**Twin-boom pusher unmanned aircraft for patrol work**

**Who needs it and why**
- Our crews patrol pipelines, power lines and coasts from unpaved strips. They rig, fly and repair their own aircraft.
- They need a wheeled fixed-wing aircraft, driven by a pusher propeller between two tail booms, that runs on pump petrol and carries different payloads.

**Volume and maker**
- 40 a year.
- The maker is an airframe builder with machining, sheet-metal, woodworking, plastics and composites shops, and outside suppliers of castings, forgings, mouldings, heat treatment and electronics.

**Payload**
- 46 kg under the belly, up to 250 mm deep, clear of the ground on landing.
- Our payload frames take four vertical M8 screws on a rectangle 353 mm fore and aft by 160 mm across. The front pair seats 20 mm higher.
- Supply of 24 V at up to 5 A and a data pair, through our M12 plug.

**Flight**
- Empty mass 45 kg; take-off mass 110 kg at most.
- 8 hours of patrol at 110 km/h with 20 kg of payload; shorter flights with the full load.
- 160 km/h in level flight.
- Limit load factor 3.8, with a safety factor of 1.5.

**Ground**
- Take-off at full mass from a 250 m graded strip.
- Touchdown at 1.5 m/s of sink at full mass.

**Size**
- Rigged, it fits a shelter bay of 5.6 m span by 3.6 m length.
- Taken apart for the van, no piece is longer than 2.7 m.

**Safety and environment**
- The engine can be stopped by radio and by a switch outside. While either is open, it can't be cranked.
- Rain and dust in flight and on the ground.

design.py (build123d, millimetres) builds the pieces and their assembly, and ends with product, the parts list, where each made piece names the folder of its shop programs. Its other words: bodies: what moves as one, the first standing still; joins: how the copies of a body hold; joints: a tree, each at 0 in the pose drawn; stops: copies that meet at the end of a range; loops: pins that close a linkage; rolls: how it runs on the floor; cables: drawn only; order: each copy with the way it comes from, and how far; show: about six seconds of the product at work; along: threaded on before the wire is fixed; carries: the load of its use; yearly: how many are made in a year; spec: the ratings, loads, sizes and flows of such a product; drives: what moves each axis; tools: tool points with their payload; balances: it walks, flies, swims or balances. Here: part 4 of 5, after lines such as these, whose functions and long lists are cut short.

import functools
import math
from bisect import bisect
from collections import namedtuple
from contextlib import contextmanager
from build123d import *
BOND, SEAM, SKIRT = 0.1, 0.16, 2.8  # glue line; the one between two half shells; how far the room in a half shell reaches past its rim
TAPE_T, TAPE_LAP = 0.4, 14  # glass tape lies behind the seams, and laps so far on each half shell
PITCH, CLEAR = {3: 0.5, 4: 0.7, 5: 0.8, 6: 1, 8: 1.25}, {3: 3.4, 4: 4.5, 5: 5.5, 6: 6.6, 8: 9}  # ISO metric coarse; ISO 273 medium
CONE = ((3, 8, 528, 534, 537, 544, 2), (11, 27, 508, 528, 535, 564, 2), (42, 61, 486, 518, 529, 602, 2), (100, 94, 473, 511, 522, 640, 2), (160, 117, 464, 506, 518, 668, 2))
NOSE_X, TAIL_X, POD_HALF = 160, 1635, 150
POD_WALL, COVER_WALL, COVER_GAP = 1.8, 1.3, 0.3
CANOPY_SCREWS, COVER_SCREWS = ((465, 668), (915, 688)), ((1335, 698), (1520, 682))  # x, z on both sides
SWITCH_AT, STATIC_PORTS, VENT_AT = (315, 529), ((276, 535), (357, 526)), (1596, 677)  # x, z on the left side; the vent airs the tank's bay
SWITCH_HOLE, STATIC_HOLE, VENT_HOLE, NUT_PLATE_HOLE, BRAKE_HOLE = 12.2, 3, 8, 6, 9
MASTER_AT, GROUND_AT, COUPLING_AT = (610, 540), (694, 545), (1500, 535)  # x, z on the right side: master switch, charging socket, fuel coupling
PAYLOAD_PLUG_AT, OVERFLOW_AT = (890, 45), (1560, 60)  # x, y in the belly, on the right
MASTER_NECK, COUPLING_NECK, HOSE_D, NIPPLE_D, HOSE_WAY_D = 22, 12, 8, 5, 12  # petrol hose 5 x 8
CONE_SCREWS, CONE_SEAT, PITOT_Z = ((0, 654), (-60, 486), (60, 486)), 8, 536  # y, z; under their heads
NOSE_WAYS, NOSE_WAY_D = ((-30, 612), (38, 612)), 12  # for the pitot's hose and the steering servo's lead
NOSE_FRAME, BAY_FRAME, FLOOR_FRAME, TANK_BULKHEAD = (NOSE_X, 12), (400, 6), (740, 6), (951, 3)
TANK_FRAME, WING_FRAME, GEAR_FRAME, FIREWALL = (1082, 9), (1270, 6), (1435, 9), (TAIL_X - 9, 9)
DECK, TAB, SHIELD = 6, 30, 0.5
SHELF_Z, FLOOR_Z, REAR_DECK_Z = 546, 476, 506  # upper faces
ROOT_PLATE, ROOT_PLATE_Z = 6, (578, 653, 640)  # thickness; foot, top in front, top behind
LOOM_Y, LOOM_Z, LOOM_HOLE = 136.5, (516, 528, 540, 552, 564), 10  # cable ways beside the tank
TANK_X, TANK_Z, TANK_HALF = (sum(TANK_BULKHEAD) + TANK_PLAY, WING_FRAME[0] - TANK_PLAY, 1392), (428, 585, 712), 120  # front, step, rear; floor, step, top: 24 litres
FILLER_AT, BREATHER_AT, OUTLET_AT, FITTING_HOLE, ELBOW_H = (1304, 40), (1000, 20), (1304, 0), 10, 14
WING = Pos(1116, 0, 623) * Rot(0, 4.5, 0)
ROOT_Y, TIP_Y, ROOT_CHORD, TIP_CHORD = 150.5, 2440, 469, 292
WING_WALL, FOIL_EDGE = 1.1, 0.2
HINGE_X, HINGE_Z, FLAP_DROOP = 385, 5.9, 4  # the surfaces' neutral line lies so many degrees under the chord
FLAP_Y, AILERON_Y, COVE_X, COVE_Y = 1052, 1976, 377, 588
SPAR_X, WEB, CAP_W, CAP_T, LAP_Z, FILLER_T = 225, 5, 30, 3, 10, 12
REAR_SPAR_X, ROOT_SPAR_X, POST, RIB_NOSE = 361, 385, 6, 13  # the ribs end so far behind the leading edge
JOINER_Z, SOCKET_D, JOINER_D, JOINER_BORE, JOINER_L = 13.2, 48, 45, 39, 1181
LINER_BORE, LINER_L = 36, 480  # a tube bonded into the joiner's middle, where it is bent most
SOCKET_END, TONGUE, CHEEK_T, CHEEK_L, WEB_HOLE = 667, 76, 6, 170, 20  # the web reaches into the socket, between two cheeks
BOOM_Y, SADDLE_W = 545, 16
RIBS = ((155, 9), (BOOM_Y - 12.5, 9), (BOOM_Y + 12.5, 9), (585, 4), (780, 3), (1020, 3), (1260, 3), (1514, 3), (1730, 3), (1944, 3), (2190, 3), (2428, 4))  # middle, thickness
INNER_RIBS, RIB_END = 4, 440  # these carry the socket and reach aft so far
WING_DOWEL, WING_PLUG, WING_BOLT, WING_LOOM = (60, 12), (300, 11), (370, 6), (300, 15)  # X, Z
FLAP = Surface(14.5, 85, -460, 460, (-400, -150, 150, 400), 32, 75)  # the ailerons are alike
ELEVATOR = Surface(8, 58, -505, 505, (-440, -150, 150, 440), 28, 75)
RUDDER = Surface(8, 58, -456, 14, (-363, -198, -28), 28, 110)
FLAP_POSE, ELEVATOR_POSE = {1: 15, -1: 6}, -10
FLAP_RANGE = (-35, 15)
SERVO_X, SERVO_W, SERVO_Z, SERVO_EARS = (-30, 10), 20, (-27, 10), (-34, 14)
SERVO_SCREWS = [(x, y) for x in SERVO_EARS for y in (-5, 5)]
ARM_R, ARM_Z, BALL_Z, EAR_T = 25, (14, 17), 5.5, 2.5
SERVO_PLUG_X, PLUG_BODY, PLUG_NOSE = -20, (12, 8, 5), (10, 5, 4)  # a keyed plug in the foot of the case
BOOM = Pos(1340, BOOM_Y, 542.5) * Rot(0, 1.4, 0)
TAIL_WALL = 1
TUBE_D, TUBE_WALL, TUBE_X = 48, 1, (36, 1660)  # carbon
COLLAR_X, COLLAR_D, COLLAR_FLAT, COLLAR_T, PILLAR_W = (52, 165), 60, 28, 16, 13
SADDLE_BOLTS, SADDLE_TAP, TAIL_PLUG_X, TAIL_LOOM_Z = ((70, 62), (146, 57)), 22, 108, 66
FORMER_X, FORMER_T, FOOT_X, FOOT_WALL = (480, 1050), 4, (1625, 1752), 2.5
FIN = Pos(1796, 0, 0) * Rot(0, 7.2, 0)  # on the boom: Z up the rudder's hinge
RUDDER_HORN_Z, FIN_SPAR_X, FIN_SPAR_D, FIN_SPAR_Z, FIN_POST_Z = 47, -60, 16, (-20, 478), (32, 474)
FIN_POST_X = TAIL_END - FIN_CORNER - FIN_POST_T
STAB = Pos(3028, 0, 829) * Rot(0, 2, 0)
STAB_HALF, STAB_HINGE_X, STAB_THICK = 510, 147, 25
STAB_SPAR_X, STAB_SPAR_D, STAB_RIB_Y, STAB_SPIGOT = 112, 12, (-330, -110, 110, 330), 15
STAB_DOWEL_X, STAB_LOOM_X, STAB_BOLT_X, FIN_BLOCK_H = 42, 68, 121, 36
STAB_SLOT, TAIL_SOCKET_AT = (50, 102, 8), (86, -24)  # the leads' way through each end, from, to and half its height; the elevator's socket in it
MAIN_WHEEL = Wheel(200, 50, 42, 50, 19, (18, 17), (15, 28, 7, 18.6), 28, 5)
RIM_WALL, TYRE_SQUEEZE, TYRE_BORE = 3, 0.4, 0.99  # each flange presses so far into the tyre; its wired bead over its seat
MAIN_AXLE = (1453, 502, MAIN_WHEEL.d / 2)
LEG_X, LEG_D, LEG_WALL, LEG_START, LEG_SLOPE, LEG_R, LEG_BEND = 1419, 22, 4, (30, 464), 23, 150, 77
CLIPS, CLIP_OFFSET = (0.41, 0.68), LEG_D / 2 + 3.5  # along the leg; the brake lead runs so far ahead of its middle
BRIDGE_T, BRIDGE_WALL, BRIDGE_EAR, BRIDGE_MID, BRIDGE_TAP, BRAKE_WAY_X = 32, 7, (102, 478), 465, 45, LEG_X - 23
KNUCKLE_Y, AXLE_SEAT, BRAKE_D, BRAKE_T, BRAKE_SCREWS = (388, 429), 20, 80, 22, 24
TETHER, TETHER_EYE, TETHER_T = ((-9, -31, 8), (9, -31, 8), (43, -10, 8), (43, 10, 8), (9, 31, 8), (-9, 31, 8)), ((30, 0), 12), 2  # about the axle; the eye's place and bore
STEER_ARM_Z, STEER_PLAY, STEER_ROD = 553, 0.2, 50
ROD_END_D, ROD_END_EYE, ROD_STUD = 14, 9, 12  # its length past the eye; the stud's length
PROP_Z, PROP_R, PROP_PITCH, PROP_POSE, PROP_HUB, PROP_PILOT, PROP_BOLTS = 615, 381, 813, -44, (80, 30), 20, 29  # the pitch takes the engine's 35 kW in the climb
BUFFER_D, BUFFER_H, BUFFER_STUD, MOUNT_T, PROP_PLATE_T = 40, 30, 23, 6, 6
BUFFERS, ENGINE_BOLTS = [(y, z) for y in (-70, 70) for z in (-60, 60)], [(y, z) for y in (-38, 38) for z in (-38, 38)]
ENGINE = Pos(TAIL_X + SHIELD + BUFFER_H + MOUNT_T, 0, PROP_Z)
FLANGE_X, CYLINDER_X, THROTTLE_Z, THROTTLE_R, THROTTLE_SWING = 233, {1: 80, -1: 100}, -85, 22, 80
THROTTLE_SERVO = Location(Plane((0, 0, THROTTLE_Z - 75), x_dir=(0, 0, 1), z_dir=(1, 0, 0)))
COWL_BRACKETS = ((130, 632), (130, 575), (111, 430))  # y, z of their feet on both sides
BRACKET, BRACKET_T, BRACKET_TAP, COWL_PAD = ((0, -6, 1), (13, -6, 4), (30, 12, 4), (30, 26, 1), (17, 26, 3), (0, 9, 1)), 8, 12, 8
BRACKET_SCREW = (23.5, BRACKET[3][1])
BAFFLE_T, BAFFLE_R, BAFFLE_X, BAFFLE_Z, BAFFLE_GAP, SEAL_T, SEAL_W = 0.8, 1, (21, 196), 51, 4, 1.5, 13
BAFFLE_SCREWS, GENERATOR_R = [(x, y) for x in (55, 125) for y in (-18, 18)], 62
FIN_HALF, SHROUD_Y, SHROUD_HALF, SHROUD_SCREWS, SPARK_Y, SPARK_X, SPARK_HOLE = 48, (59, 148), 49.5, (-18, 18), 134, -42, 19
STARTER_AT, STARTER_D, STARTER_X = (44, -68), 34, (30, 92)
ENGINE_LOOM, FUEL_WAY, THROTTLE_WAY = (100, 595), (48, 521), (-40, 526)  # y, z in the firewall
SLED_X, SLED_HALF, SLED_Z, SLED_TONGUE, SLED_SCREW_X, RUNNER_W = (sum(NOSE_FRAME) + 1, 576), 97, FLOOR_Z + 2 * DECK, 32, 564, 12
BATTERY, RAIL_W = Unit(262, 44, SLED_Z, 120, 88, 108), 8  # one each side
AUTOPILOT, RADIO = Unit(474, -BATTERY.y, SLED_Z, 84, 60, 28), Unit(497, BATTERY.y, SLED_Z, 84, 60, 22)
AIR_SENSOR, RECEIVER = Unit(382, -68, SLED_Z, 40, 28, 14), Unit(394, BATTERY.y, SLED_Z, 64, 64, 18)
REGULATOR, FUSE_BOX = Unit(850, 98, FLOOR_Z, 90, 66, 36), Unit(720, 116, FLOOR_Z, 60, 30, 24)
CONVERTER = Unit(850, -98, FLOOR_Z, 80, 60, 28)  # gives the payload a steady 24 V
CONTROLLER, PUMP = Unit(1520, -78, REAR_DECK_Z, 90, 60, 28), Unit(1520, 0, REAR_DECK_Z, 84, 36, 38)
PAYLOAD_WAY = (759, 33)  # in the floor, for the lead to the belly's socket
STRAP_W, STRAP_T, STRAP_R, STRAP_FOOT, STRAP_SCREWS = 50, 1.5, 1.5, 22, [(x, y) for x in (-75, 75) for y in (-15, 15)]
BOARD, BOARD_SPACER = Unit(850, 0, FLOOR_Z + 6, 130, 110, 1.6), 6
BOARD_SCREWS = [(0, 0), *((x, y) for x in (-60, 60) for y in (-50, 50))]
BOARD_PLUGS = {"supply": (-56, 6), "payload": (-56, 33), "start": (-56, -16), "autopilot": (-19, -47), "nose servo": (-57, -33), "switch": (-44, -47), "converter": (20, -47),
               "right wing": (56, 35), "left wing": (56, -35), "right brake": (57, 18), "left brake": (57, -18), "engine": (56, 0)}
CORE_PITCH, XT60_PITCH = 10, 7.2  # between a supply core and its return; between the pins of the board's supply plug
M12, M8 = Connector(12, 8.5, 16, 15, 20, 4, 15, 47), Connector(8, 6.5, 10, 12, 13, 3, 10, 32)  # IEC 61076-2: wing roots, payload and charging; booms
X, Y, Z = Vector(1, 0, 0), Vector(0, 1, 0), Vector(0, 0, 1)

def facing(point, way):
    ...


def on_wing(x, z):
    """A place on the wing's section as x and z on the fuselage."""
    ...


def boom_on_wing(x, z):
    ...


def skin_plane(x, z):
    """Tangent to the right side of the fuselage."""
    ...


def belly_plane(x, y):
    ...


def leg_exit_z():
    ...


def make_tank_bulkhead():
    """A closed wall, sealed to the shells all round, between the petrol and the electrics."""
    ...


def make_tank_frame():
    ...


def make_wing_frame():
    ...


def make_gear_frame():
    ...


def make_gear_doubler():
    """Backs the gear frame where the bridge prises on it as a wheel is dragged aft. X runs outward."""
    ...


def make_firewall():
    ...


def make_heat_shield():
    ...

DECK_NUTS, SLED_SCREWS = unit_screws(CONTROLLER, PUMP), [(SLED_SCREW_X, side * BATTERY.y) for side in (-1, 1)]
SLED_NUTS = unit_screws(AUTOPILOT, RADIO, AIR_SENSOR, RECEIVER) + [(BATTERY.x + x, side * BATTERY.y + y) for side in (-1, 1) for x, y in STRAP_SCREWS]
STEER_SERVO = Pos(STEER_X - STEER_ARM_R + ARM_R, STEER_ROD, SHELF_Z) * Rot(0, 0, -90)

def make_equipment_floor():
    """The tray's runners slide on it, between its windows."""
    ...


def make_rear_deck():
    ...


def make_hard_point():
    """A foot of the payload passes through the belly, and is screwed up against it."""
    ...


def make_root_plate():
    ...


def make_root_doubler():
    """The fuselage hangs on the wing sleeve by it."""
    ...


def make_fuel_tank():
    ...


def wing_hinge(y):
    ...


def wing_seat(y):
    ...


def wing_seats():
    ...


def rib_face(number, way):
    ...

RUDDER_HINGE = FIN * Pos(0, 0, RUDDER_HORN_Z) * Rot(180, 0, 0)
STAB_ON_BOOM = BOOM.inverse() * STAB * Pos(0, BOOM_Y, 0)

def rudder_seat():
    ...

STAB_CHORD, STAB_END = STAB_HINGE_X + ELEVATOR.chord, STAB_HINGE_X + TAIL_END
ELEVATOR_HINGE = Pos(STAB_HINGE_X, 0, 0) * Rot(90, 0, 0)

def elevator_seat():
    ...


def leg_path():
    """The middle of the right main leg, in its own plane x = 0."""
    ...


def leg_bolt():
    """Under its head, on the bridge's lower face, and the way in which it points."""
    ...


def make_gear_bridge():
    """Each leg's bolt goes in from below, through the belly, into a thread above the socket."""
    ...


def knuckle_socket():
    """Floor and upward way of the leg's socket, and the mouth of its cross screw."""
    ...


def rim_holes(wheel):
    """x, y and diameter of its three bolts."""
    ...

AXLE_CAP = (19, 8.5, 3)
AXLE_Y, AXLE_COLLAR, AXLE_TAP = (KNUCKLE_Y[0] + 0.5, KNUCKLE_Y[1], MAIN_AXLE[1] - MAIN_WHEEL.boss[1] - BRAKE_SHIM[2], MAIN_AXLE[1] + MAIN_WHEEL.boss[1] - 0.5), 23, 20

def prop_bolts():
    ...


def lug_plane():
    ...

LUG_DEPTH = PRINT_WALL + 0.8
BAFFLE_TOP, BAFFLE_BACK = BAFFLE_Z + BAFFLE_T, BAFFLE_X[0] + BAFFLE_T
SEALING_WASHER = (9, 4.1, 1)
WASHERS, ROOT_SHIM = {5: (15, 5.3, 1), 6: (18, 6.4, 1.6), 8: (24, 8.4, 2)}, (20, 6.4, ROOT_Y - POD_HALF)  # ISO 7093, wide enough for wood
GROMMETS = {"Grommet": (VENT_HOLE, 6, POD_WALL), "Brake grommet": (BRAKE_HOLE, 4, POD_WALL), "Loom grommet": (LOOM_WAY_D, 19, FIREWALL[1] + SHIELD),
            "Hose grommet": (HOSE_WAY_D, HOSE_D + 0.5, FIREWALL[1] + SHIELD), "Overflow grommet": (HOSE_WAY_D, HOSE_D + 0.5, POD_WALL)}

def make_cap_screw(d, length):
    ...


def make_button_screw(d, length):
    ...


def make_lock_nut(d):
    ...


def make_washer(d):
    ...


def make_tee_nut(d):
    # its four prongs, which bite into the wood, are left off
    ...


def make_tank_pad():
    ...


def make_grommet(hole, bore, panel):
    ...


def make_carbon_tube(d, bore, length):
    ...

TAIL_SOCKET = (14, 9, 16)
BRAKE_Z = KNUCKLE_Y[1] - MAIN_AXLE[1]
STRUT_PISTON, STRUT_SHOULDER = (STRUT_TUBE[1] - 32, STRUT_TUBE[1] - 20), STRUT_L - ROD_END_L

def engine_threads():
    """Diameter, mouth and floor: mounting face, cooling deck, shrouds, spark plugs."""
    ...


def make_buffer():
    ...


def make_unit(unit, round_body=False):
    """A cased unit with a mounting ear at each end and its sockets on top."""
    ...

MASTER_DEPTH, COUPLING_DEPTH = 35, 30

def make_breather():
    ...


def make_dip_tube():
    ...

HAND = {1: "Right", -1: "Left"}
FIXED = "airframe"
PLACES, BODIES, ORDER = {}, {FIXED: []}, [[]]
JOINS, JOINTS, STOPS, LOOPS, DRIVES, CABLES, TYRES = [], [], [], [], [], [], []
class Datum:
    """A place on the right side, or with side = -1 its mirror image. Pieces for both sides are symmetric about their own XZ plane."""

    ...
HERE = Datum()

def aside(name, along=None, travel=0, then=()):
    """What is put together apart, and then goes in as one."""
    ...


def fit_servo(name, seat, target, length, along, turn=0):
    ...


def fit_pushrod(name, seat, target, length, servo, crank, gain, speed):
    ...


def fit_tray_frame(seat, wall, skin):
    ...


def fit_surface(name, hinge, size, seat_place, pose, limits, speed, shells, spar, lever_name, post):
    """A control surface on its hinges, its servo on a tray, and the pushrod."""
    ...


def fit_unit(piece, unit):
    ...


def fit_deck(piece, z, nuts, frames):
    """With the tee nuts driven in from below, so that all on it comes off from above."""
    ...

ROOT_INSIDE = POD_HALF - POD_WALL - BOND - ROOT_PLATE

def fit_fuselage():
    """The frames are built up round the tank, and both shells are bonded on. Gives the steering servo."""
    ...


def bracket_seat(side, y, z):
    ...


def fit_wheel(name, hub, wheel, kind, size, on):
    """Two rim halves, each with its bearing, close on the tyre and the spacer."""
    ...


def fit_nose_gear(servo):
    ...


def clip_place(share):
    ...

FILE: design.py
def fit_main_gear(side):
    half, name = Datum(side=side), HAND[side].lower() + " wheel"
    axle = half * Pos(MAIN_AXLE[0], 0, MAIN_AXLE[2])
    hub = half * Pos(MAIN_AXLE) * Rot(-90, 0, 0)
    spun = hub * Rot(0, 0, 50)
    leg = (HERE * Pos(LEG_X, 0, 0) * Rot(0, 0, 90 - 90 * side)).fit("Main leg")
    half.step([leg], leg_path() % 0, 150)
    head, up = leg_bolt()
    half.drive("Cap screw M6x40", [head + X * LEG_X], -up, 130)
    for share in CLIPS:
        JOINS.append([(half * clip_place(share)).put("Lead clip", -X, 25), leg, "snap"])
    _, up, pin = knuckle_socket()
    axle.put(HAND[side] + " knuckle", -up, 70)
    axle.drive("Cap screw M6x35", [pin], -X, 40)
    axle.drive("Main axle", [Y * AXLE_Y[0]], Y, 45)
    (axle * Pos(0, KNUCKLE_Y[0] - TETHER_T / 2, 0)).put("Tether plate", -Y, 10)
    axle.drive("Button screw M8x16", [Y * (KNUCKLE_Y[0] - TETHER_T)], -Y, 20)
    hub.step([(hub * Pos(0, 0, BRAKE_Z)).fit("Brake magnet"), (spun * Pos(0, 0, BRAKE_Z)).fit("Brake armature", name)], Z, 110)
    axle.drive("Cap screw M5x50", [(0, KNUCKLE_Y[0] - TETHER_T, z) for z in (-BRAKE_SCREWS, BRAKE_SCREWS)], -Y, 55)
    axle.drive("Brake shim", [Y * AXLE_Y[2]], Y, 40)
    with aside(name, hub.way(Z), 60):
        fit_wheel(name, spun, MAIN_WHEEL, "Main", 6902, FIXED)
    spun.drive("Cap screw M5x16", [(x, y, RIM_WALL) for x, y, _ in rim_holes(MAIN_WHEEL)], Z, 35, on=name)
    hub.drive("Axle cap", [Z * MAIN_WHEEL.boss[1]], Z, 15)
    hub.drive("Button screw M8x16", [Z * (MAIN_WHEEL.boss[1] + AXLE_CAP[2])], Z, 20)

def fit_baffles():
    engine = HERE * ENGINE
    for side, x in CYLINDER_X.items():
        cylinder = engine * Location(Plane((x, 0, 0), x_dir=X, z_dir=Y * side))
        cylinder.put("Cylinder shroud", Z, 110)
        cylinder.drive("Button screw M4x8", [(dx, 0, SHROUD_Y[1] + BAFFLE_T) for dx in SHROUD_SCREWS], Z, 10)
        cylinder.drive("Spark plug", [(SPARK_X, 0, SPARK_Y)], -X, 22, [Z * 40])
    with aside("cooling deck", Z, 60):
        baffle = engine.put("Cooling deck")
        engine.put("Wall seal", X, 10, glue=[baffle])
        engine.put("Deck seal", X, 190, glue=[baffle])
    engine.drive("Button screw M4x8", [(x, y, BAFFLE_TOP) for x, y in BAFFLE_SCREWS], Z, 10)


def fit_cowling():
    """Both halves are screwed on from outside."""
    lugs = [Datum(side=side) * lug_plane().location for side in HAND]
    with aside("lower cowling", X, 300):
        lower = HERE.put("Lower cowling")
        for lug in lugs:
            lug.drive("Insert M4x8", [Z * -LUG_DEPTH], Z, 12, press=[lower])  # heat-set
    with aside("upper cowling", Z, 120):
        HERE.put("Air scoop", Z, 60, glue=[HERE.put("Upper cowling")])
    for side, lug in zip(HAND, lugs):
        lug.drive("Button screw M4x10", [Z * 0], Z, 15)
        for foot in COWL_BRACKETS:
            bracket_seat(side, *foot).drive("Button screw M4x16", [(BRACKET_SCREW[0], 0, BRACKET_SCREW[1] + COWL_PAD)], Z, 20)


def fit_engine():
    engine, seat = HERE * ENGINE, HERE * ENGINE * THROTTLE_SERVO
    crank = engine * Rot(PROP_POSE, 0, 0)
    shaft = engine * Location(Plane((0, 0, THROTTLE_Z), x_dir=Y, z_dir=X)) * Rot(0, 0, -THROTTLE_SWING / 2)
    target = (seat.place.inverse() * shaft.place * Pos(THROTTLE_R, 0, 0)).position
    with aside("engine", X, 60):
        parts = engine.step([engine.fit("Engine"), crank.fit("Crankshaft", "propeller"), shaft.fit("Throttle shaft", "throttle"),
                             engine.fit("Silencer"), (engine * Pos(75, 0, -108)).fit("Air filter")])
        with aside("engine plate", -X, 40):
            engine.put("Engine plate")
            servo = fit_servo("throttle", seat, target, FLAP.rod, Z)
            seat.drive("Button screw M3x8", [(x, y, EAR_T) for x, y in SERVO_SCREWS], Z, 10)
        engine.drive("Cap screw M8x16", [(-MOUNT_T, y, z) for y, z in ENGINE_BOLTS], -X, 20)
        fit_pushrod("throttle", seat, target, FLAP.rod, servo, parts[2], THROTTLE_R / ARM_R, 120)
    engine.drive("Lock nut M8", [(0, y, z) for y, z in BUFFERS], X, 20)
    shaft.hinge("throttle", FIXED, [0, THROTTLE_SWING])
    fit_baffles()
    fit_cowling()
    (crank * Pos(FLANGE_X, 0, 0)).put("Propeller", X, 50, on="propeller")
    (crank * Location(Plane(X * (FLANGE_X + PROP_HUB[1]), x_dir=Y, z_dir=X))).put("Propeller plate", Z, 15, on="propeller")
    crank.drive("Cap screw M8x50", [(FLANGE_X + PROP_HUB[1] + PROP_PLATE_T, y, z) for y, z in prop_bolts()], X, 55, on="propeller")
    (engine * facing(X * 180, X)).hinge("propeller", FIXED)
    DRIVES.append({"joint": "propeller", "by": parts[:2], "rated": 40, "peak": 51, "speed": 39000})  # 35 kW at 6,500 rpm


def fit_tray():
    """It is loaded on the bench, lowered into the bay and pushed forward."""
    with aside("avionics tray", X, 195, [Z * 52, X * 85, Z * 300]):
        tray = fit_deck("Avionics tray", SLED_Z, {4: SLED_NUTS}, [])
        for side in HAND:
            (HERE * Pos(0, side * BATTERY.y, FLOOR_Z)).put("Tray runner", -Z, 10, glue=[tray])
            (HERE * Pos(BATTERY.x, side * (BATTERY.width + 0.2 + RAIL_W / 2), SLED_Z)).put("Battery rail", Z, 10, glue=[tray])
            pack = HERE * Pos(BATTERY.x, side * BATTERY.y, BATTERY.z)
            cells = pack.put("Battery", Z, 20)
            pack.drive("Battery pad", [Z * BATTERY.height], Z, 10, glue=[cells])
            pack.put("Battery strap", Z, 120)
            pack.drive("Button screw M4x10", [(x, y, STRAP_T) for x, y in STRAP_SCREWS], Z, 12)
        for piece, unit in (("Autopilot", AUTOPILOT), ("Radio", RADIO), ("Airspeed sensor", AIR_SENSOR), ("Satellite receiver", RECEIVER)):
            fit_unit(piece, unit)
    HERE.drive("Button screw M4x20", [(x, y, SLED_Z) for x, y in SLED_SCREWS], Z, 25)


def fit_equipment():
    with aside("nose cone", -X, 180):
        cone = HERE.put("Nose cone")
        HERE.drive("Pitot tube", [(CONE[0][0], 0, PITOT_Z)], X, 45, glue=[cone])
    HERE.drive("Button screw M4x20", [(NOSE_X - CONE_SEAT, y, z) for y, z in CONE_SCREWS], -X, 160)
    board = HERE * Pos(BOARD.x, BOARD.y, BOARD.z)
    board.drive("Board spacer", [(x, y, -BOARD_SPACER) for x, y in BOARD_SCREWS], Z, 10)
    board.put("Power board", Z, 40)
    board.drive("Button screw M3x16", [(x, y, BOARD.height) for x, y in BOARD_SCREWS], Z, 16)
    fit_tray()


SLEEVE_L, SOCKET_L = 2 * (POD_HALF - POD_WALL - BOND), SOCKET_END - rib_face(0, -1)


def fit_wing(side):
    wing, hand = Datum(WING, side), HAND[side]
    spar, on_boom = wing * Pos(SPAR_X, 0, 0) * Rot(0, 0, 90), Datum(BOOM, side)
    rib_at = lambda number: wing * Pos(0, RIBS[number][0], 0)
    with aside(hand.lower() + " wing", wing.way(Y), 460):
        socket = (wing * facing((SPAR_X, rib_face(0, -1), JOINER_Z), Y)).put("Spar socket")
        ribs = [rib_at(0).put("Rib 1", -Y, 20, glue=[socket])]
        wing.drive("Dowel 12x30", [(WING_DOWEL[0], rib_face(0, 1) + 3, WING_DOWEL[1])], -Y, 35, glue=ribs)
        wing.drive("Wing nut", [(WING_BOLT[0], rib_face(0, 1), WING_BOLT[1])], Y, 15, glue=ribs)
        wing.drive("Root shim", [(WING_BOLT[0], ROOT_Y, WING_BOLT[1])], -Y, 5, glue=ribs)
        wing.drive("Wing socket", [(WING_PLUG[0], ROOT_Y, WING_PLUG[1])], -Y, 20, glue=ribs)
        ribs.append(rib_at(1).put("Rib 2", Y, 150, glue=[socket]))
        root_spar = (spar * Pos(0, SPAR_X - ROOT_SPAR_X - POST / 2, 0)).put("Root spar", Z, 50, glue=ribs)
        saddle = on_boom.put("Boom saddle", Y, 30, glue=ribs[1:])
        ribs.append(rib_at(2).put("Rib 3", Y, 130, glue=[socket, saddle]))
        face = rib_face(2, 1) - BOOM_Y
        for way in (-1, 1):
            on_boom.drive("Washer M5", [(x, way * face, z) for x, z in SADDLE_BOLTS], Y * way, 5)
        on_boom.drive("Cap screw M5x45", [(x, -face - WASHERS[5][2], z) for x, z in SADDLE_BOLTS], -Y, 50)
        on_boom.drive("Lock nut M5", [(x, face + WASHERS[5][2], z) for x, z in SADDLE_BOLTS], Y, 12)
        ribs.append(rib_at(3).put("Rib 4", X, 20, glue=[socket]))
        with aside(hand.lower() + " web", wing.way(Y), TONGUE + 10):
            web = spar.put("Spar web", glue=[socket])
            for way in (Y, -Y):
                (spar * Pos(way * (WEB + CHEEK_T + BOND) / 2)).put("Spar cheek", way, 10, glue=[web])
        ribs += [rib_at(number).put(f"Rib {number + 1}", Z, 70, glue=[web]) for number in range(INNER_RIBS, len(RIBS))]
        caps = {}
        for level, way in (("Upper", Z), ("Lower", -Z)):
            filler = spar.put(level + " filler", way, 20, glue=[socket, *ribs[:2]])
            outer = spar.put(level + " outer filler", way, 20, glue=[socket, ribs[2]])
            caps[level] = spar.put(level + " spar cap", way, 20, glue=[web, filler, outer, ribs[0]])
        rear = (spar * Pos(0, SPAR_X - REAR_SPAR_X - POST / 2, 0)).put("Rear spar", -Y, 120, glue=ribs[INNER_RIBS - 1 :])
        with aside(hand.lower() + " lower skin", wing.way(-Z), 60):
            lower = wing.put(hand + " lower skin", glue=[*ribs, caps["Lower"], rear, root_spar])
            for seat in wing_seats():
                fit_tray_frame(wing * seat, WING_WALL, lower)
        tape = wing.put(hand + " wing tape", Z, 70, glue=[lower])
        upper = wing.put(hand + " upper skin", Z, 70, glue=[*ribs, caps["Upper"], rear, root_spar, lower, tape])
        wing.put(hand + " wing tip", Y, 20, glue=[upper, lower])
        for kind, y, pose, limits, speed in (("Flap", FLAP_Y, FLAP_POSE[side], [end - FLAP_POSE[side] for end in FLAP_RANGE], 30), ("Aileron", AILERON_Y, 0, [-15, 20], 200)):
            fit_surface(f"{hand} {kind}".lower(), wing * wing_hinge(y), FLAP, wing_seat(y), pose - FLAP_DROOP, limits, speed, [kind + " shell"] * 2, "Flap spar", "Wing horn", rear)
    wing.drive("Washer M6", [(WING_BOLT[0], ROOT_INSIDE, WING_BOLT[1])], -Y, 100, [Z * 160])
    wing.drive("Cap screw M6x20", [(WING_BOLT[0], ROOT_INSIDE - WASHERS[6][2], WING_BOLT[1])], -Y, 100, [Z * 160])
    wing.drive("Wing plug", [(WING_PLUG[0], ROOT_Y - M12.face, WING_PLUG[1])], -Y, 100, [Z * 160])


def fit_boom(side):
    boom, hand = Datum(BOOM, side), HAND[side]
    fin, hinge = boom * FIN, boom * RUDDER_HINGE
    tube = boom.put("Boom tube")
    for x in COLLAR_X[::-1]:
        for piece in ("Boom collar", "Tube pillar"):
            (boom * Pos(x, 0, 0)).put(piece, -X, x, glue=[tube])
    boom.drive("Boom socket", [(TAIL_PLUG_X, 0, TUBE_D / 2)], Z, 20, glue=[tube])
    boom.drive("Boom plug", [(TAIL_PLUG_X, 0, TUBE_D / 2 + M8.face)], Z, 15)  # it hangs on the wing's lead, whose slack lets it be mated with the boom 150 under the wing
    inside = [(boom * Pos(x, 0, 0)).put(f"Boom former {k + 1}", X, TUBE_X[1] - x + 10, glue=[tube]) for k, x in enumerate(FORMER_X)]
    inside.append(boom.put("Fin foot", X, 60, glue=[tube]))
    spar = fin.drive("Fin spar", [(FIN_SPAR_X, 0, FIN_SPAR_Z[0])], Z, 60, glue=inside[-1:])
    inside += fin.step([(boom * STAB_ON_BOOM).fit(hand + " fin block", glue=spar)], Z, 200)
    inside += fin.step([boom.fit("Fin cap", glue=spar)], Z, 40)
    post = (fin * Pos(FIN_POST_X, 0, 0)).put("Fin post", X, 20, glue=inside[-2:])
    with aside(hand.lower() + " outer tail shell", boom.way(Y), 60):
        outer = boom.put(hand + " outer tail shell", glue=[*inside, post])
        fit_tray_frame(hinge * rudder_seat(), TAIL_WALL, outer)
    tapes = [(boom * Rot(turn, 0, 0)).fit("Boom tape", glue=[outer]) for turn in (0, 180)] + [fin.fit("Fin tape", glue=[outer])]
    boom.step(tapes, -Y, 60)
    boom.put(hand + " inner tail shell", -Y, 60, glue=[*inside, post, outer, *tapes])
    fit_surface(hand.lower() + " rudder", hinge, RUDDER, rudder_seat(), 0, [-25, 25], 200, ["Right rudder shell", "Left rudder shell"], "Rudder spar", "Tail horn", post)


def tail_socket_seat():
    x, y = TAIL_SOCKET_AT
    return Pos(x, BOOM_Y + y, TAIL_SOCKET[1] / 2 - STAB_SLOT[2] + BOND / 2) * Rot(90, 0, 0)


def fit_tailplane():
    stab = HERE * STAB
    hinge = stab * ELEVATOR_HINGE
    spar = (stab * facing((STAB_SPAR_X, -STAB_HALF - 4, 0), Y)).put("Tailplane spar")
    ribs = [(stab * Pos(0, y, 0)).put("Tailplane rib", Y, STAB_HALF - y + 20, glue=[spar]) for y in STAB_RIB_Y]
    post = (stab * Pos(STAB_END - POST, 0, 0) * Rot(90, 0, 0)).put("Tailplane post", X, 20, glue=ribs)
    ends = []
    for side, hand in HAND.items():
        end = Datum(STAB * Pos(0, BOOM_Y, 0), side)
        ends.append(end.put(hand + " tailplane end", Y, 30, glue=[spar]))
        end.drive("Dowel 6x30", [(STAB_DOWEL_X, -28, 0)], Y, 30, glue=ends[-1:])
        end.drive("Insert M5x10", [(STAB_BOLT_X, -13, 0)], Y, 20, press=ends[-1:])  # heat-set
    socket = stab * tail_socket_seat()
    socket.put("Servo plug", -Z, 30, press=[socket.put("Tail socket", -Z, 45, glue=ends[:1])])  # on the fin's lead, mated before the boom is pushed home
    with aside("lower tailplane skin", stab.way(-Z), 40):
        lower = stab.put("Lower tailplane skin", glue=[*ribs, *ends, post])
        fit_tray_frame(hinge * elevator_seat(), TAIL_WALL, lower)
    tape = stab.put("Tailplane tape", Z, 40, glue=[lower])
    stab.put("Upper tailplane skin", Z, 40, glue=[*ribs, *ends, post, lower, tape])
    fit_surface("elevator", hinge, ELEVATOR, elevator_seat(), ELEVATOR_POSE, [-20 - ELEVATOR_POSE, 20 - ELEVATOR_POSE], 200, ["Elevator shell"] * 2, "Elevator spar", "Tail horn", post)


def fit_tail():
    with aside("tail", Datum(BOOM).way(-Z), 80):
        with aside("tailplane"):
            fit_tailplane()
        for side, hand in HAND.items():
            with aside(hand.lower() + " boom", Y * side, 50):
                fit_boom(side)
            Datum(STAB, side).drive("Cap screw M5x30", [(STAB_BOLT_X, BOOM_Y + 6, 0)], Y, 35)
    for side in HAND:
        Datum(BOOM, side).drive("Cap screw M6x70", [(x, 0, -COLLAR_FLAT) for x in COLLAR_X], -Z, 75)


def fit_covers():
    for piece, screws in (("Canopy", CANOPY_SCREWS), ("Centre cover", COVER_SCREWS)):
        HERE.put(piece, Z, 160)
        for side in HAND:
            for spot in screws:
                seat = Datum(side=side) * skin_plane(*spot).offset(COVER_GAP + COVER_WALL).location
                seat.put("Sealing washer", Z, 10)
                seat.drive("Button screw M4x10", [Z * SEALING_WASHER[2]], Z, 15)


def fit_joiner():
    wing = HERE * WING
    with aside("joiner", Y, JOINER_L / 2 + POD_HALF + 10):
        joiner = (wing * facing((SPAR_X, -JOINER_L / 2, JOINER_Z), Y)).put("Wing joiner")
        wing.drive("Joiner liner", [(SPAR_X, -LINER_L / 2, JOINER_Z)], Y, (JOINER_L + LINER_L) / 2 + 10, glue=[joiner])


def fit_all():
    fit_nose_gear(fit_fuselage())
    for side in HAND:
        fit_main_gear(side)
    fit_engine()
    fit_equipment()
    fit_joiner()
    for side in HAND:
        fit_wing(side)
    fit_tail()
    fit_covers()
    lay_cables()


def copies(name, shape):
    return [place * shape for place in PLACES[name]]


def cable(d, *corners, finish="black rubber"):
    """Straight from corner to corner, with round bends."""
    corners = [Vector(corner) for corner in corners]
    runs = [b - a for a, b in zip(corners, corners[1:])]
    through = [(corners[0], runs[0])]
    for corner, before, after in zip(corners[1:], runs, runs[1:]):
        cut = 3.4 * d * math.tan(math.radians(before.get_angle(after)) / 2)
        through += [(corner - before.normalized() * cut, before), (corner + after.normalized() * cut, after)]
    through.append((corners[-1], runs[-1]))
    CABLES.append({"d": d, "finish": finish, "through": [[FIXED, at, way.normalized()] for at, way in through]})


def from_board(plug, z):
    x, y = BOARD_PLUGS[plug]
    return [(BOARD.x + x, BOARD.y + y, height) for height in (BOARD.z + BOARD.height, z)]


def from_unit(unit, end, z):
    """Up from its front (end -1) or rear socket."""
    return [(unit.x + end * unit.length / 4, unit.y, height) for height in (unit.z + unit.height + 6, z)]


def past_tank(plug, side, z):
    return [*from_board(plug, z), (TANK_BULKHEAD[0] - 25, side * LOOM_Y, z)]


def to_servo(seat, loop=True):
    """With a loop, so that the tray comes out far enough to be unplugged."""
    x, z = SERVO_PLUG_X - PLUG_BODY[0] / 2, SERVO_Z[0] - PLUG_BODY[2] / 2
    return seat.points(*[(x - 26, 0, 6), (x - 26, 0, z - 56), (0, 0, z - 56), (0, 0, z - 22)] * loop, (x - 16, 0, z - 22), (x - 16, 0, z), (x, 0, z))


def top_of(unit, dx=0, dy=0):
    return Vector(unit.x + dx, unit.y + dy, unit.z + unit.height)


def lay_supply_cores(pole, finish):
    """One pole, plus (1) or return (-1): from the packs over the master switch to fuse box and regulator in 10 mm2, and to the board in 6 mm2."""
    studs, rear = Datum(skin_plane(*MASTER_AT).offset(-POD_WALL - MASTER_DEPTH).location), BATTERY.x + BATTERY.length / 2
    rise, apart = pole * CORE_PITCH / 2, CORE_PITCH * (pole < 0)
    z, over = 575 + rise, 555 + rise
    terminal = lambda unit, end: top_of(unit, end * unit.length / 4, -apart) + Z * 6 * (pole > 0)  # the return's lies beside the socket
    *from_packs, stud = studs.points(*((x, -rise, 0) for x in (-CORE_PITCH, 0, CORE_PITCH)))
    for side, end in zip(HAND, from_packs):
        y = side * (BATTERY.y + 34)
        cable(6, (rear, y, z), (end.X, y, z if side < 0 else end.Z), *[(end.X, -20, z), (end.X, 50, end.Z)] * (side < 0), end, finish=finish)
    end = terminal(FUSE_BOX, -1)
    cable(6, stud, stud - Y * 48, (end.X, stud.Y - 48, over), (end.X, end.Y, over), end, finish=finish)
    pin = Vector(from_board("supply", z)[0]) + Y * pole * XT60_PITCH / 2
    for d, start, end, level in ((6, terminal(FUSE_BOX, 1), terminal(REGULATOR, -1), 560), (5, top_of(FUSE_BOX, 0, -apart), pin, 585 + apart)):
        cable(d, start, (start.X, start.Y, level), (end.X, end.Y, level), end, finish=finish)


def lay_supply_cables():
    """Packs, master switch, fuse box; from there to the regulator, the board and the charging socket."""
    lay_supply_cores(1, "red rubber")
    lay_supply_cores(-1, "black rubber")
    tail = skin_plane(*GROUND_AT).offset(-M12.tail).origin
    end = top_of(FUSE_BOX, tail.X - FUSE_BOX.x, -4)
    cable(4, tail, (end.X, end.Y, tail.Z), end)
    cable(3, *from_board("start", 535), (REGULATOR.x, REGULATOR.y, 535), top_of(REGULATOR))
    socket = Datum(belly_plane(*PAYLOAD_PLUG_AT).location)
    rise = socket.point(Z * -55)
    cable(5, *from_board("payload", 520), (*PAYLOAD_WAY, 520), (*PAYLOAD_WAY, rise.Z), rise, socket.point(Z * -M12.tail))
    cable(6, *from_board("converter", 535), *from_unit(CONVERTER, 1, 535)[::-1])  # to the converter and back


def lay_nose_cables():
    cable(6, *from_board("autopilot", 560), *from_unit(AUTOPILOT, 1, 560)[::-1])
    cable(4, *from_unit(AUTOPILOT, -1, 545), *from_unit(RADIO, -1, 545)[::-1])
    for unit, dy in ((AIR_SENSOR, -16), (RECEIVER, 16)):
        start = top_of(AUTOPILOT, 0, dy)
        cable(3, start, start + Z * 40, *from_unit(unit, 1, start.Z + 40)[::-1])
    (pitot_y, over), (y, _) = NOSE_WAYS
    plug = (HERE * STEER_SERVO).point((SERVO_PLUG_X + PLUG_BODY[0] / 2, 0, SERVO_Z[0] - PLUG_BODY[2] / 2))
    cable(3, *from_board("nose servo", over), (BAY_FRAME[0] + 30, 0, over), (NOSE_X + 45, y, over), (NOSE_X - 10, y, over), (NOSE_X - 10, y, plug.Z), (plug.X, y, plug.Z), plug)
    switch = Datum(skin_plane(*SWITCH_AT).location, -1)
    bend = switch.point((0, 0, -36))
    cable(3, *from_board("switch", 545), (BAY_FRAME[0] + 200, -100, 545), (bend.X + 40, -100, 545), bend, switch.point((0, 0, -24)))
    port = top_of(AIR_SENSOR, 0, 8)
    cable(4, (CONE[0][0] + 40, 0, PITOT_Z), (62, 0, PITOT_Z), (85, -15, 590), (135, pitot_y, over), (NOSE_X + 50, pitot_y, over), (port.X, port.Y, over), port, finish="clear")
    for (x, z), dx in zip(STATIC_PORTS, (-8, 8)):
        skin, nipple = Datum(skin_plane(x, z).location, -1), Vector(AIR_SENSOR.x + dx, AIR_SENSOR.y - AIR_SENSOR.width / 2, SLED_Z + 9)
        bend = skin.point(Z * -20)
        cable(STATIC_HOLE, skin.point(), bend, (bend.X + 8, bend.Y + 4, nipple.Z + 8), nipple - Y * 18, nipple, finish="clear")


def lay_wing_cables(side):
    half, wing, boom = Datum(side=side), Datum(WING, side), Datum(BOOM, side)
    x, z = on_wing(*WING_PLUG)
    cable(6, *past_tank(HAND[side].lower() + " wing", side, LOOM_Z[-1]), *half.points((x - 12, LOOM_Y, LOOM_Z[-1]), (x - 12, 80, LOOM_Z[-1]), (x, 80, z), (x, ROOT_Y - M12.face - M12.length + M12.reach, z)))
    (x, z), socket = boom_on_wing(TAIL_PLUG_X, TAIL_LOOM_Z), ROOT_Y + M12.tail
    root = lambda dx, dz: wing.points(*((WING_PLUG[0] + dx, y, WING_PLUG[1] + dz) for y in (socket, socket + 30)))
    slack = wing.points(*((x + dx, y, 6) for dx, y in ((-30, 290), (35, 290), (35, 340), (-60, 340), (-60, 390), (35, 390), (35, 440), (0, 440))))  # 250 to draw out
    cable(4, *root(0, -3), *slack, *boom.points((TAIL_PLUG_X, -60, TAIL_LOOM_Z + 1), (TAIL_PLUG_X, 0, TAIL_LOOM_Z + 1), (TAIL_PLUG_X, 0, TUBE_D / 2 + M8.face + M8.length - M8.reach)))
    for y, dx in ((FLAP_Y, -2.5), (AILERON_Y, 2.5)):
        ribs = [(x + 2 * dx, BOOM_Y - 60, z + 3), (x + 2 * dx, COVE_Y + 20, z + 3), (WING_LOOM[0] + dx, RIBS[INNER_RIBS][0] - 30, WING_LOOM[1]), (WING_LOOM[0] + dx, y - 22, WING_LOOM[1])]
        cable(3, *root(dx, 2), *wing.points(*ribs), *to_servo(wing * wing_hinge(y) * wing_seat(y)))
    fin, stab, rise = boom * FIN, Datum(STAB, side), TUBE_X[1] + 28
    down_boom = lambda y: boom.points((TAIL_PLUG_X, y, TUBE_D / 2 - M8.tail), (TAIL_PLUG_X, y, -5), (COLLAR_X[1] - 20, 5 * y, -5), (TUBE_X[1] - 60, 5 * y, -5), (rise, y, -3), (rise, y, 34))
    cable(3, *down_boom(2), fin.point((-160, 2, 42)), *to_servo(boom * RUDDER_HINGE * rudder_seat())[1:])
    if side > 0:  # the elevator's lead parts where the tailplane does
        socket = HERE * STAB * tail_socket_seat()
        plug = (tail_socket_seat() * Pos(-PLUG_BODY[0] / 2, 0, -PLUG_BODY[2] / 2)).position
        slack = fin.points((-168, -3, 42), (-165, -3, 165), (-85, -3, 185), (-85, -3, 215), (-135, -3, 230))
        cable(3, *down_boom(-2), *slack, *stab.points((STAB_LOOM_X, BOOM_Y, -50), (STAB_LOOM_X, BOOM_Y, 0), (STAB_LOOM_X, plug.Y, plug.Z), plug))
        slack = [(STAB_LOOM_X + dx, y, 0) for dx, y in ((0, 400), (0, 290), (-40, 290), (-40, 240), (25, 240), (25, 190), (0, 190), (0, 85))]
        cable(3, *socket.points(Z * TAIL_SOCKET[2], Z * 45), *stab.points(*slack), *to_servo(HERE * STAB * ELEVATOR_HINGE * elevator_seat(), False))


def lay_brake_cable(side):
    half, z = Datum(side=side), leg_exit_z() + 4
    along_leg = [leg_path() @ share + X * (LEG_X - CLIP_OFFSET) for share in (0.3, 0.53, 0.58, 0.63)]
    at, way = leg_path() @ CLIPS[1] + X * (LEG_X - CLIP_OFFSET), leg_path() % CLIPS[1]
    magnet, out = Vector(MAIN_AXLE[0], KNUCKLE_Y[1] + BRAKE_T / 2, MAIN_AXLE[2]), Vector(-1, 0, 1).normalized()
    inside = [(WING_FRAME[0] + 30, LOOM_Y, LOOM_Z[0]), (BRAKE_WAY_X, 130, z + 45), (BRAKE_WAY_X, 130, z), (BRAKE_WAY_X, POD_HALF + 8, z)]
    outside = [*along_leg, at - way * 14, at + way * 14, leg_path() @ 0.76 + X * (LEG_X - CLIP_OFFSET), magnet + out * 75, magnet + out * BRAKE_D / 2]
    cable(3, *past_tank(HAND[side].lower() + " brake", side, LOOM_Z[0]), *half.points(*inside, *outside))


def round_gear_frame(side, z):
    return [(TANK_X[2] + 4, side * LOOM_Y, z), (GEAR_FRAME[0] - 8, side * 100, z + 6)]


def lay_engine_cables():
    (y, z), engine, wall = ENGINE_LOOM, HERE * ENGINE, FIREWALL[0]
    through = lambda dy, dz: [(x, y + dy, z + dz) for x in (wall - 25, TAIL_X + 16)]
    on_generator = lambda at: engine.points(at, X * at.X + (at - X * at.X).normalized() * GENERATOR_R)
    cable(6, *past_tank("engine", -1, LOOM_Z[1]), *round_gear_frame(-1, LOOM_Z[1]), (GEAR_FRAME[0] + 30, -88, 578), *from_unit(CONTROLLER, -1, 578)[::-1])
    # generator: three phases of 2.5 mm2. Starter: two single cores of 10 mm2
    lane = lambda level: [(TANK_BULKHEAD[0] - 20, LOOM_Y, level), *round_gear_frame(1, level), (GEAR_FRAME[0] + 45, y, level + 30)]
    cable(7, *from_unit(REGULATOR, 1, LOOM_Z[3]), *lane(LOOM_Z[3]), *through(-4, 2), *on_generator(Vector(14, y - 4, z + 2 - PROP_Z)), finish="red rubber")
    for level, dy, way, finish in ((LOOM_Z[1], 8, (-1, -5.5), "black rubber"), (LOOM_Z[2], -8, (5, -2.5), "red rubber")):
        start, stud = top_of(REGULATOR, REGULATOR.length / 2, dy) - Z * 12, Vector(STARTER_X[0] + 12 - dy / 2, STARTER_AT[0] + 14, STARTER_AT[1] - dy)
        cable(6, start, start + X * 14, *lane(level), *through(*way), *engine.points((12, y + way[0], stud.Z), (stud.X, y - 18, stud.Z), stud), finish=finish)
    top = top_of(CONTROLLER)
    for side, x in CYLINDER_X.items():  # shielded ignition leads
        start, cap = top + Y * side * 15, x + SPARK_X - 24
        cable(4, start, (start.X, start.Y, z + 24), (wall - 28, side * (y + 3), z + 5), (TAIL_X + 16, side * (y + 3), z + 5),
              *engine.points((-5, side * SPARK_Y, 0), (cap, side * SPARK_Y, 0)), finish="stainless steel")
    cable(4, *from_unit(CONTROLLER, 1, z - 4), (wall - 25, -y, z - 4), *on_generator(Vector(14, -y, z - 4 - PROP_Z)))
    cable(3, top + Vector(10, 22, 0), top + Vector(10, 22, 34), *from_unit(PUMP, 1, top.Z + 34)[::-1])
    (y, z), back, servo = THROTTLE_WAY, CONTROLLER.x + CONTROLLER.length / 2, engine * THROTTLE_SERVO
    plug = to_servo(servo)[-1]
    cable(3, (back, CONTROLLER.y + 15, z), (back + 14, CONTROLLER.y + 15, z), (wall - 12, y, z), (TAIL_X + 14, y, z), (TAIL_X + 14, y, plug.Z - 22), plug - Z * 22, plug)


def lay_hoses():
    """Each end has a hose clip. Coupling to tank, tank to pump, pump to throttle body, and the overflow, which ends under the belly."""
    hose = functools.partial(cable, HOSE_D, finish="#d8c020 rubber")
    (y, z), level, ends = FUEL_WAY, PUMP.z + PUMP.height - PUMP.width / 2, [PUMP.x + end * PUMP.length / 2 for end in (-1, 1)]
    sleeve_x, over = on_wing(SPAR_X, JOINER_Z)[0], ROOT_PLATE_Z[1] + 7
    over_sleeve = lambda at: [(*at, TANK_Z[1] + 12), (*at, over), (sleeve_x + 35, at[1], over)]
    nipple = skin_plane(*COUPLING_AT).offset(-COUPLING_DEPTH).origin
    hose(*over_sleeve(FILLER_AT), (GEAR_FRAME[0] + 8, FILLER_AT[1], nipple.Z), (nipple.X, FILLER_AT[1], nipple.Z), nipple)
    hose(*over_sleeve(OUTLET_AT), (GEAR_FRAME[0] + 8, 0, level + 4), (ends[0], 0, level))
    hose((ends[1], 0, level), (ends[1] + 16, 0, level), (FIREWALL[0] - 16, y, z), (TAIL_X + 10, y, z),
         *(HERE * ENGINE).points((-14, y, -104), (35, y, -104), (60, 16, -100)), finish="#c05018 rubber")  # in a fire sleeve
    (x, y), z, outlet = BREATHER_AT, TANK_Z[2] + ELBOW_H, Datum(belly_plane(*OVERFLOW_AT).location)
    drop = outlet.point(Z * -270)
    hose((x + 16, y, z), (WING_FRAME[0] + 25, y, z), (sleeve_x + 50, y, 690), drop, outlet.point(Z * 40))


def lay_cables():
    lay_supply_cables()
    lay_nose_cables()
    for side in HAND:
        lay_wing_cables(side)
        lay_brake_cable(side)
    lay_engine_cables()
    lay_hoses()


# ================================================================ materials and bought units
WHITE, GREY, BLACK = "#d3d9e8 paint", "#7f9099 paint", "#1b1c22 paint"  # polyurethane
ALU, HARD_ALU, STEEL = "aluminium 6061-T6", "aluminium 7075-T6", "alloy steel 42CrMo4"


def handed(*names):
    return [f"{hand} {name}" for name in names for hand in HAND.values()]


MADE = (
    ("PC", WHITE, [*handed("fuselage shell", "upper skin", "lower skin", "outer tail shell", "inner tail shell"), "Upper tailplane skin", "Lower tailplane skin", "Aileron shell", "Elevator shell"]),
    ("PC", GREY, ["Canopy", "Centre cover", "Flap shell", *handed("rudder shell")]),
    ("PA12", WHITE, [*handed("wing tip", "servo tray", "tailplane end"), "Fin cap"]),
    ("PA12", GREY, ["Upper cowling", "Lower cowling", "Air scoop"]),
    ("PA12", BLACK, ["Nose cone"]),
    ("PA12", "light grey plastic", ["Fin foot", *handed("fin block"), "Lead clip", "Tray frame"]),
    ("HDPE", "white plastic", ["Fuel tank"]),
    ("plywood", "birch", ["Nose bulkhead", "Bay frame", "Floor frame", "Tank bulkhead", "Tank frame", "Wing frame", "Gear frame", "Firewall",
                          "Nose shelf", "Equipment floor", "Avionics tray", "Tray runner", "Battery rail", "Rear deck", "Root plate", "Root doubler",
                          *(f"Rib {k + 1}" for k in range(len(RIBS))), "Spar web", "Spar cheek", "Upper filler", "Lower filler", "Upper outer filler", "Lower outer filler",
                          "Rear spar", "Root spar", "Wing horn rib", "Tail horn rib", "Flap spar", "Elevator spar", "Rudder spar",
                          "Boom former 1", "Boom former 2", "Fin post", "Tailplane rib", "Tailplane post"]),
    (ALU, "aluminium", ["Boom saddle", "Boom collar", "Tube pillar", "Steering block", "Backing plate", "Servo nut plate", "Hard point", "Cowl bracket", "Steering arm", "Gear bridge", "Engine plate",
                        "Main rim", "Nose rim", "Main spacer", "Nose spacer", "Fork spacer", "Propeller plate"]),
    (ALU, "black anodised aluminium", ["Nose leg", *handed("knuckle"), "Axle cap", "Wing horn", "Tail horn"]),
    (HARD_ALU, "aluminium", ["Main axle", "Nose axle"]),
    ("aluminium 5052-H32", "aluminium", ["Battery strap", "Cooling deck", "Cylinder shroud"]),
    ("stainless steel 304", "stainless steel", ["Heat shield", "Tether plate"]),
    (STEEL, "zinc steel", ["Link plate"]),
    ("stainless steel 303", "stainless steel", ["Link sleeve"]),
    ("brass C360", "brass", ["Rod end"]),
    (STEEL, "blackened steel", ["Main leg", "Spindle"]),
    ("FR4", "green", ["Power board"]),
    ("plywood", "birch", ["Gear doubler"]),
)


def thread(d, start, end, male=False, pitch=None):
    return {"male": male, "d": d, "pitch": pitch or PITCH[d], "from": list(start), "to": list(end)}


def bought(name, material, finish, grams, *threads):
    return {"bought": name, "material": material, "finish": finish, "grams": grams, **({"threads": list(threads)} if threads else {})}


def standard(name):
    """The entry of a fastener, by its name."""
    kind, size = name.rsplit(" ", 1)
    norms = {"Cap screw": "ISO4762", "Button screw": "ISO7380", "Tapping screw": "TAPPING", "Lock nut": "ISO10511", "Insert": "INSERT", "Dowel": "ISO2338"}
    return {"bought": f"{norms[kind]} {size}"}


ENGINE_NAME = "two-stroke opposed twin petrol motor 360 cc, 35 kW at 6500 rpm, with generator 28 V 800 W, 14:1 geared starter 24 V 60 A 35 N m, air filter, lagged headers and double-walled silencer"
SERVO_NAME = "brushless servo actuator, 20 mm class, 18-30 V 1.2 A, steel gears 320:1, 2.4 N m rated, 5.5 N m peak, with arm"
STRUT_NAME = "progressive gas strut 12/17 with eye and M8 stud, oil damped, stroke 25, 400 N extended, 1500 N closed"
BRAKE_NAME, HINGE_NAME = "electromagnetic wheel brake 80 mm, 24 V 18 W, 20 N m", "pinned hinge point 5 x 47"
CONNECTORS = (("Wing", M12, "M12 Y, 4 power pins 6 A and 4 signal pins", 20), ("Boom", M8, "M8 B, 5 pins, 30 V, 3 A", 6))
CARBON = ("carbon fibre", "#222326 plastic")
TAPES = {"Keel tape": 1460, "Nose tape": 270, "Crown tape": 380, "Right wing tape": 2285, "Left wing tape": 2285, "Boom tape": 1370, "Fin tape": 400, "Tailplane tape": 990}
BOUGHT = {
    "Engine": bought(ENGINE_NAME, "aluminium", "aluminium", 6300, *(thread(*hole, pitch=1 if hole[0] == 10 else None) for hole in engine_threads())),
    "Spark plug": bought("spark plug M10 x 1 with shielded cap", "steel", "stainless steel", 30, thread(10, (0, 0, 0), (0, 0, -12), True, 1)),
    "Deck seal": bought("baffle seal strip 13 x 1.5 x 540", "rubber FKM", "black", 18),
    "Wall seal": bought("baffle seal strip 13 x 1.5 x 340", "rubber FKM", "black", 12),
    "Crankshaft": bought(ENGINE_NAME, "steel", "steel", 1700, *(thread(8, (FLANGE_X, y, z), (FLANGE_X - 18, y, z)) for y, z in prop_bolts())),
    "Throttle shaft": bought(ENGINE_NAME, "brass", "brass", 30, thread(3, (THROTTLE_R, 0, ARM_Z[1]), (THROTTLE_R, 0, ARM_Z[0]))),
    "Silencer": bought(ENGINE_NAME, "stainless steel", "blackened steel", 650),
    "Air filter": bought(ENGINE_NAME, "aluminium", "#7a2020 paint", 70),
    "Propeller": bought("carbon pusher propeller 30 x 32, six bolts on 58", *CARBON, 380),

    "Buffer": bought("rubber buffer mount 40 x 30 M8, two studs 23 mm", "rubber CR", "black", 93,
                     thread(8, (0, 0, 0), (0, 0, -BUFFER_STUD), True), thread(8, (0, 0, BUFFER_H), (0, 0, BUFFER_H + BUFFER_STUD), True)),
    "Servo case": bought(SERVO_NAME, "aluminium", "black anodised aluminium", 78),
    "Servo output": bought(SERVO_NAME, "steel", "steel", 8, thread(3, (ARM_R, 0, ARM_Z[1]), (ARM_R, 0, ARM_Z[0]))),
    "Servo plug": bought("keyed angle plug, 3 pins, 30 V, 3 A", "PA6", "black plastic", 1),
    "Tail socket": bought("keyed cable socket, 3 pins, 30 V, 3 A", "PA6", "black plastic", 2),
    **{f"Pushrod {n}": bought(f"pushrod M3 x {n} with two ball joints", "steel", "blackened steel", n // 10) for n in (STEER_ROD, FLAP.rod, RUDDER.rod)},
    **{f"Ball stud {n}": bought(f"pushrod M3 x {n} with two ball joints", "steel", "steel", 1.4, thread(3, (0, 0, 0), (0, 0, -4), True)) for n in (STEER_ROD, FLAP.rod, RUDDER.rod)},
    "Fixed hinge half": bought(HINGE_NAME, "PA6-GF30", "white plastic", 1),
    "Moving hinge half": bought(HINGE_NAME, "PA6-GF30", "white plastic", 1),
    "Upper spar cap": bought("pultruded carbon strip 30 x 3, cut to length", *CARBON, 315),
    "Lower spar cap": bought("pultruded carbon strip 30 x 3, cut to length", *CARBON, 315),
    "Wing joiner": bought("carbon wing joiner tube 45 x 39 x 1181", *CARBON, 720),
    "Joiner liner": bought("carbon tube 39 x 36 x 480", *CARBON, 130),
    "Wing sleeve": bought("carbon tube 48 x 45 x 296", *CARBON, 100),
    "Spar socket": bought("carbon tube 48 x 45 x 517", *CARBON, 175),
    "Boom tube": bought("roll-wrapped carbon tube 48 x 46 x 1624, supplied drilled", *CARBON, 372),
    **{name: bought(f"glass tape 28 x {length}, laid in epoxy", "glass fibre", "#c8c8a0 plastic", round(length * 2 * TAPE_LAP * TAPE_T * 1.7e-3)) for name, length in TAPES.items()},
    "Fin spar": bought("carbon tube 16 x 14 x 498", *CARBON, 36),
    "Tailplane spar": bought("carbon tube 12 x 9 x 1028", *CARBON, 78),
    "Main tyre": bought("pneumatic tyre 200 x 50, four ply, wired beads, with tube and bent valve, 3 bar, 75 kg standing, 130 km/h", "rubber NR", "#50565a rubber", 430),
    "Nose tyre": bought("pneumatic tyre 150 x 50, four ply, wired beads, with tube and bent valve, 2 bar, 45 kg standing, 130 km/h", "rubber NR", "#24252b rubber", 270),
    "Brake shim": bought("laminated peel shim 15 x 18.5 x 1, leaves of 0.05", "stainless steel", "stainless steel", 0.7),
    "Brake magnet": bought(BRAKE_NAME, "steel", "#14233a paint", 460, *(thread(5, (0, y, 0), (0, y, 12)) for y in (-BRAKE_SCREWS, BRAKE_SCREWS))),
    "Brake armature": bought(BRAKE_NAME, "steel", "#1f5f8b paint", 165, *(thread(5, (x, y, -BRAKE_Z - RIM_WALL), (x, y, -BRAKE_Z - 17)) for x, y, _ in rim_holes(MAIN_WHEEL))),
    "Strut tube": bought(STRUT_NAME, "steel", "stainless steel", 85),
    "Strut rod": bought(STRUT_NAME, "steel", "brass", 58, thread(8, (STRUT_SHOULDER, 0, 0), (STRUT_SHOULDER + ROD_STUD, 0, 0), True)),
    **{f"Bearing {size} {ring}": bought(f"sealed ball bearing {size}-2RS, {sizes}", "bearing steel 100Cr6", "steel", grams)
       for size, sizes, rings in ((6801, "12 x 21 x 5", (2, 4)), (6902, "15 x 28 x 7", (5, 11))) for ring, grams in zip(("inner", "outer"), rings)},
    "Bush 12x14x12": bought("flanged plain bush 12 x 14 x 12, flange 20, plastic", "acetal (POM)", "dark grey plastic", 1),
    "Bush 8x10x7.5": bought("flanged plain bush 8 x 10 x 7.5, flange 15, plastic", "acetal (POM)", "dark grey plastic", 0.5),
    **{f"Spring pin 4x{n}": bought(f"spring pin ISO 8752 4 x {n}", "spring steel", "blackened steel", 1.2) for n in (18, 22)},
    "Nut plate": bought("bonded two-lug nut plate M4, self-locking", "stainless steel", "stainless steel", 2, thread(4, (0, 0, 1.8), (0, 0, -6))),
    "Sealing washer": bought("rubber washer 4 x 9 x 1", "rubber EPDM", "#7f9099 rubber", 0.1),
    **{name: bought(f"rubber grommet {hole} x {bore}, {panel} mm panel", "rubber FKM", "black", round(hole * (panel + 4) / 60, 1)) for name, (hole, bore, panel) in GROMMETS.items()},
    **{f"Washer M{d}": bought(f"large or penny washer ISO7093 M{d}, {size[0]} x {size[2]}, zinc steel", "mild steel", "zinc steel", grams) for (d, size), grams in zip(WASHERS.items(), (1.2, 2.8, 6.2))},
    **{f"Tee nut M{d}": bought(f"tee nut M{d} x 6, four prongs, steel", "mild steel", "zinc steel", grams, thread(d, (0, 0, 1 - DECK), (0, 0, 1))) for d, grams in ((3, 1.1), (4, 1.8))},
    "Root shim": bought("shim washer 6.4 x 20 x 0.5", "stainless steel", "stainless steel", 1.1),
    "Battery pad": bought("self-adhesive foam pad 100 x 46 x 3", "foam EPDM", "black", 2),
    "Tank pad": bought("self-adhesive foam strip 140 x 12 x 5.5, petrol-proof", "foam NBR", "black", 2),
    "Wing nut": bought("flanged barrel nut M6 x 9, self-locking", "stainless steel", "stainless steel", 5, thread(6, (0, 0, -RIBS[0][1]), (0, 0, 1.5))),
    **{f"{place} socket": bought(f"panel socket {kind}", "brass", "nickel", grams, thread(size.thread, (0, 0, size.face), (0, 0, size.face - size.reach - 0.5), pitch=1)) for place, size, kind, grams in CONNECTORS},
    **{f"{place} plug": bought(f"moulded cable plug {kind}", "PA6", "black plastic", grams, thread(size.thread, (0, 0, 0), (0, 0, -size.reach), True, 1)) for place, size, kind, grams in CONNECTORS},
    "Ignition switch": bought("latching push switch 12 mm, sealed, 36 V 5 A", "aluminium", "black anodised aluminium", 9, thread(12, (0, 0, 0), (0, 0, -12), True, 0.75)),
    "Switch nut": bought("panel nut M12 x 0.75", "brass", "nickel", 1, thread(12, (0, 0, 0), (0, 0, 2), pitch=0.75)),
    "Master switch": bought("two-pole battery isolator with removable key, sealed, 48 V 100 A", "PA6-GF30", "#b02020 plastic", 75, thread(MASTER_NECK, (0, 0, 0), (0, 0, 8), True, 1)),
    "Master nut": bought("panel nut M22 x 1", "PA6-GF30", "black plastic", 2, thread(MASTER_NECK, (0, 0, 0), (0, 0, 4), pitch=1)),
    "Fuse box": bought("covered fuse box with return bar, MIDI fuses 60 A, 30 A and 10 A", "PA6-GF30", "black plastic", 60),
    **{f"{use} socket": bought(f"panel socket M12 Y with cap, for {use.lower()}, 4 power pins 6 A and 4 signal pins", "brass", "nickel", 20) for use in ("Payload", "Charging")},
    "Fuel coupling": bought("self-sealing panel fuel coupling M12 with earthing lug, 5 mm nipple", "aluminium", "aluminium", 12, thread(COUPLING_NECK, (0, 0, 0), (0, 0, -16), True, 1)),
    "Coupling nut": bought("panel nut M12 x 1", "aluminium", "aluminium", 1, thread(COUPLING_NECK, (0, 0, 0), (0, 0, 3), pitch=1)),
    "Breather": bought("spin-weld tank breather 10 mm with roll-over valve, 5 mm elbow nipple", "HDPE", "white plastic", 3),
    "Dip tube": bought("spin-weld tank fitting 10 mm with dip tube, 5 mm nipple", "HDPE", "white plastic", 6),
    "Pitot tube": bought("pitot tube 6 x 40", "aluminium", "black anodised aluminium", 3),
    "Battery": bought("lithium-ion pouch pack 7S 25.2 V 18 Ah with protection board, thermistor and 40 A fuse", "ABS", "#2050a0 plastic", 2150),
    "Autopilot": bought("autopilot with damped inertial sensors, open-collector outputs and a voltage input, 10-36 V 5 W", "aluminium", "#c05018 paint", 160),
    "Radio": bought("command radio with aerial and kill output, 10-36 V 12 W", "aluminium", "black anodised aluminium", 150),
    "Airspeed sensor": bought("airspeed sensor 5 V 0.1 W", "ABS", "black plastic", 15),
    "Satellite receiver": bought("satellite receiver with aerial and compass, 5 V 0.5 W", "ABS", "white plastic", 60),
    "Regulator": bought("generator regulator 28 V 30 A with starter relay 100 A, its coil 24 V 0.15 A on two pins of its own", "aluminium", "black anodised aluminium", 330),
    "Converter": bought("sealed step-up and step-down converter, 18-32 V to 24 V 5 A", "aluminium", "black anodised aluminium", 200),
    "Engine controller": bought("sealed engine controller with twin ignition, 18-32 V 35 W", "aluminium", "aluminium", 240),
    "Fuel pump": bought("sealed fuel pump with filter and shut-off valve, 24 V 15 W", "aluminium", "aluminium", 190),
    "Board spacer": bought("nylon spacer sleeve 3.2 x 6 x 6", "PA6", "white plastic", 0.2),
}


def piece_list():
    made = {name: {"folder": name.lower().replace(" ", "_"), "material": material, "finish": finish} for material, finish, names in MADE for name in names}
    made["Aileron shell"]["folder"] = made["Flap shell"]["folder"]
    made["Air scoop"]["inside"] = BLACK
    return {name: made.get(name) or BOUGHT.get(name) or standard(name) for name in PLACES}


if __name__ == "__main__":
    fit_all()
    assembly = Compound(children=[
        *copies("Tank frame", make_tank_frame()),  # Tank frame
        *copies("Fuel tank", make_fuel_tank()),  # Fuel tank
        *copies("Tank pad", make_tank_pad()),  # Tank pad
        *copies("Breather", make_breather()),  # Breather
        *copies("Dip tube", make_dip_tube()),  # Dip tube
        *copies("Wing frame", make_wing_frame()),  # Wing frame
        *copies("Tank bulkhead", make_tank_bulkhead()),  # Tank bulkhead
        *copies("Root plate", make_root_plate()),  # Root plate
        *copies("Root doubler", make_root_doubler()),  # Root doubler
        *copies("Wing sleeve", make_carbon_tube(SOCKET_D, JOINER_D, SLEEVE_L)),  # Wing sleeve
        *copies("Gear frame", make_gear_frame()),  # Gear frame
        *copies("Gear doubler", make_gear_doubler()),  # Gear doubler
        *copies("Gear bridge", make_gear_bridge()),  # Gear bridge
        *copies("Washer M6", make_washer(6)),  # Washer M6
        *copies("Cap screw M8x30", make_cap_screw(8, 30)),  # Cap screw M8x30
        *copies("Cap screw M6x40", make_cap_screw(6, 40)),  # Cap screw M6x40
        *copies("Lock nut M6", make_lock_nut(6)),  # Lock nut M6
        *copies("Rear deck", make_rear_deck()),  # Rear deck
        *copies("Tee nut M4", make_tee_nut(4)),  # Tee nut M4
        *copies("Regulator", make_unit(REGULATOR)),  # Regulator
        *copies("Fuse box", make_unit(FUSE_BOX)),  # Fuse box
        *copies("Converter", make_unit(CONVERTER)),  # Converter
        *copies("Button screw M4x10", make_button_screw(4, 10)),  # Button screw M4x10
        *copies("Engine controller", make_unit(CONTROLLER)),  # Engine controller
        *copies("Fuel pump", make_unit(PUMP, True)),  # Fuel pump
        *copies("Firewall", make_firewall()),  # Firewall
        *copies("Heat shield", make_heat_shield()),  # Heat shield
        *copies("Loom grommet", make_grommet(*GROMMETS["Loom grommet"])),  # Loom grommet
        *copies("Hose grommet", make_grommet(*GROMMETS["Hose grommet"])),  # Hose grommet
        *copies("Buffer", make_buffer()),  # Buffer
        *copies("Washer M8", make_washer(8)),  # Washer M8
        *copies("Lock nut M8", make_lock_nut(8)),  # Lock nut M8
        *copies("Equipment floor", make_equipment_floor()),  # Equipment floor
        *copies("Tee nut M3", make_tee_nut(3)),  # Tee nut M3
        *copies("Hard point", make_hard_point()),  # Hard point
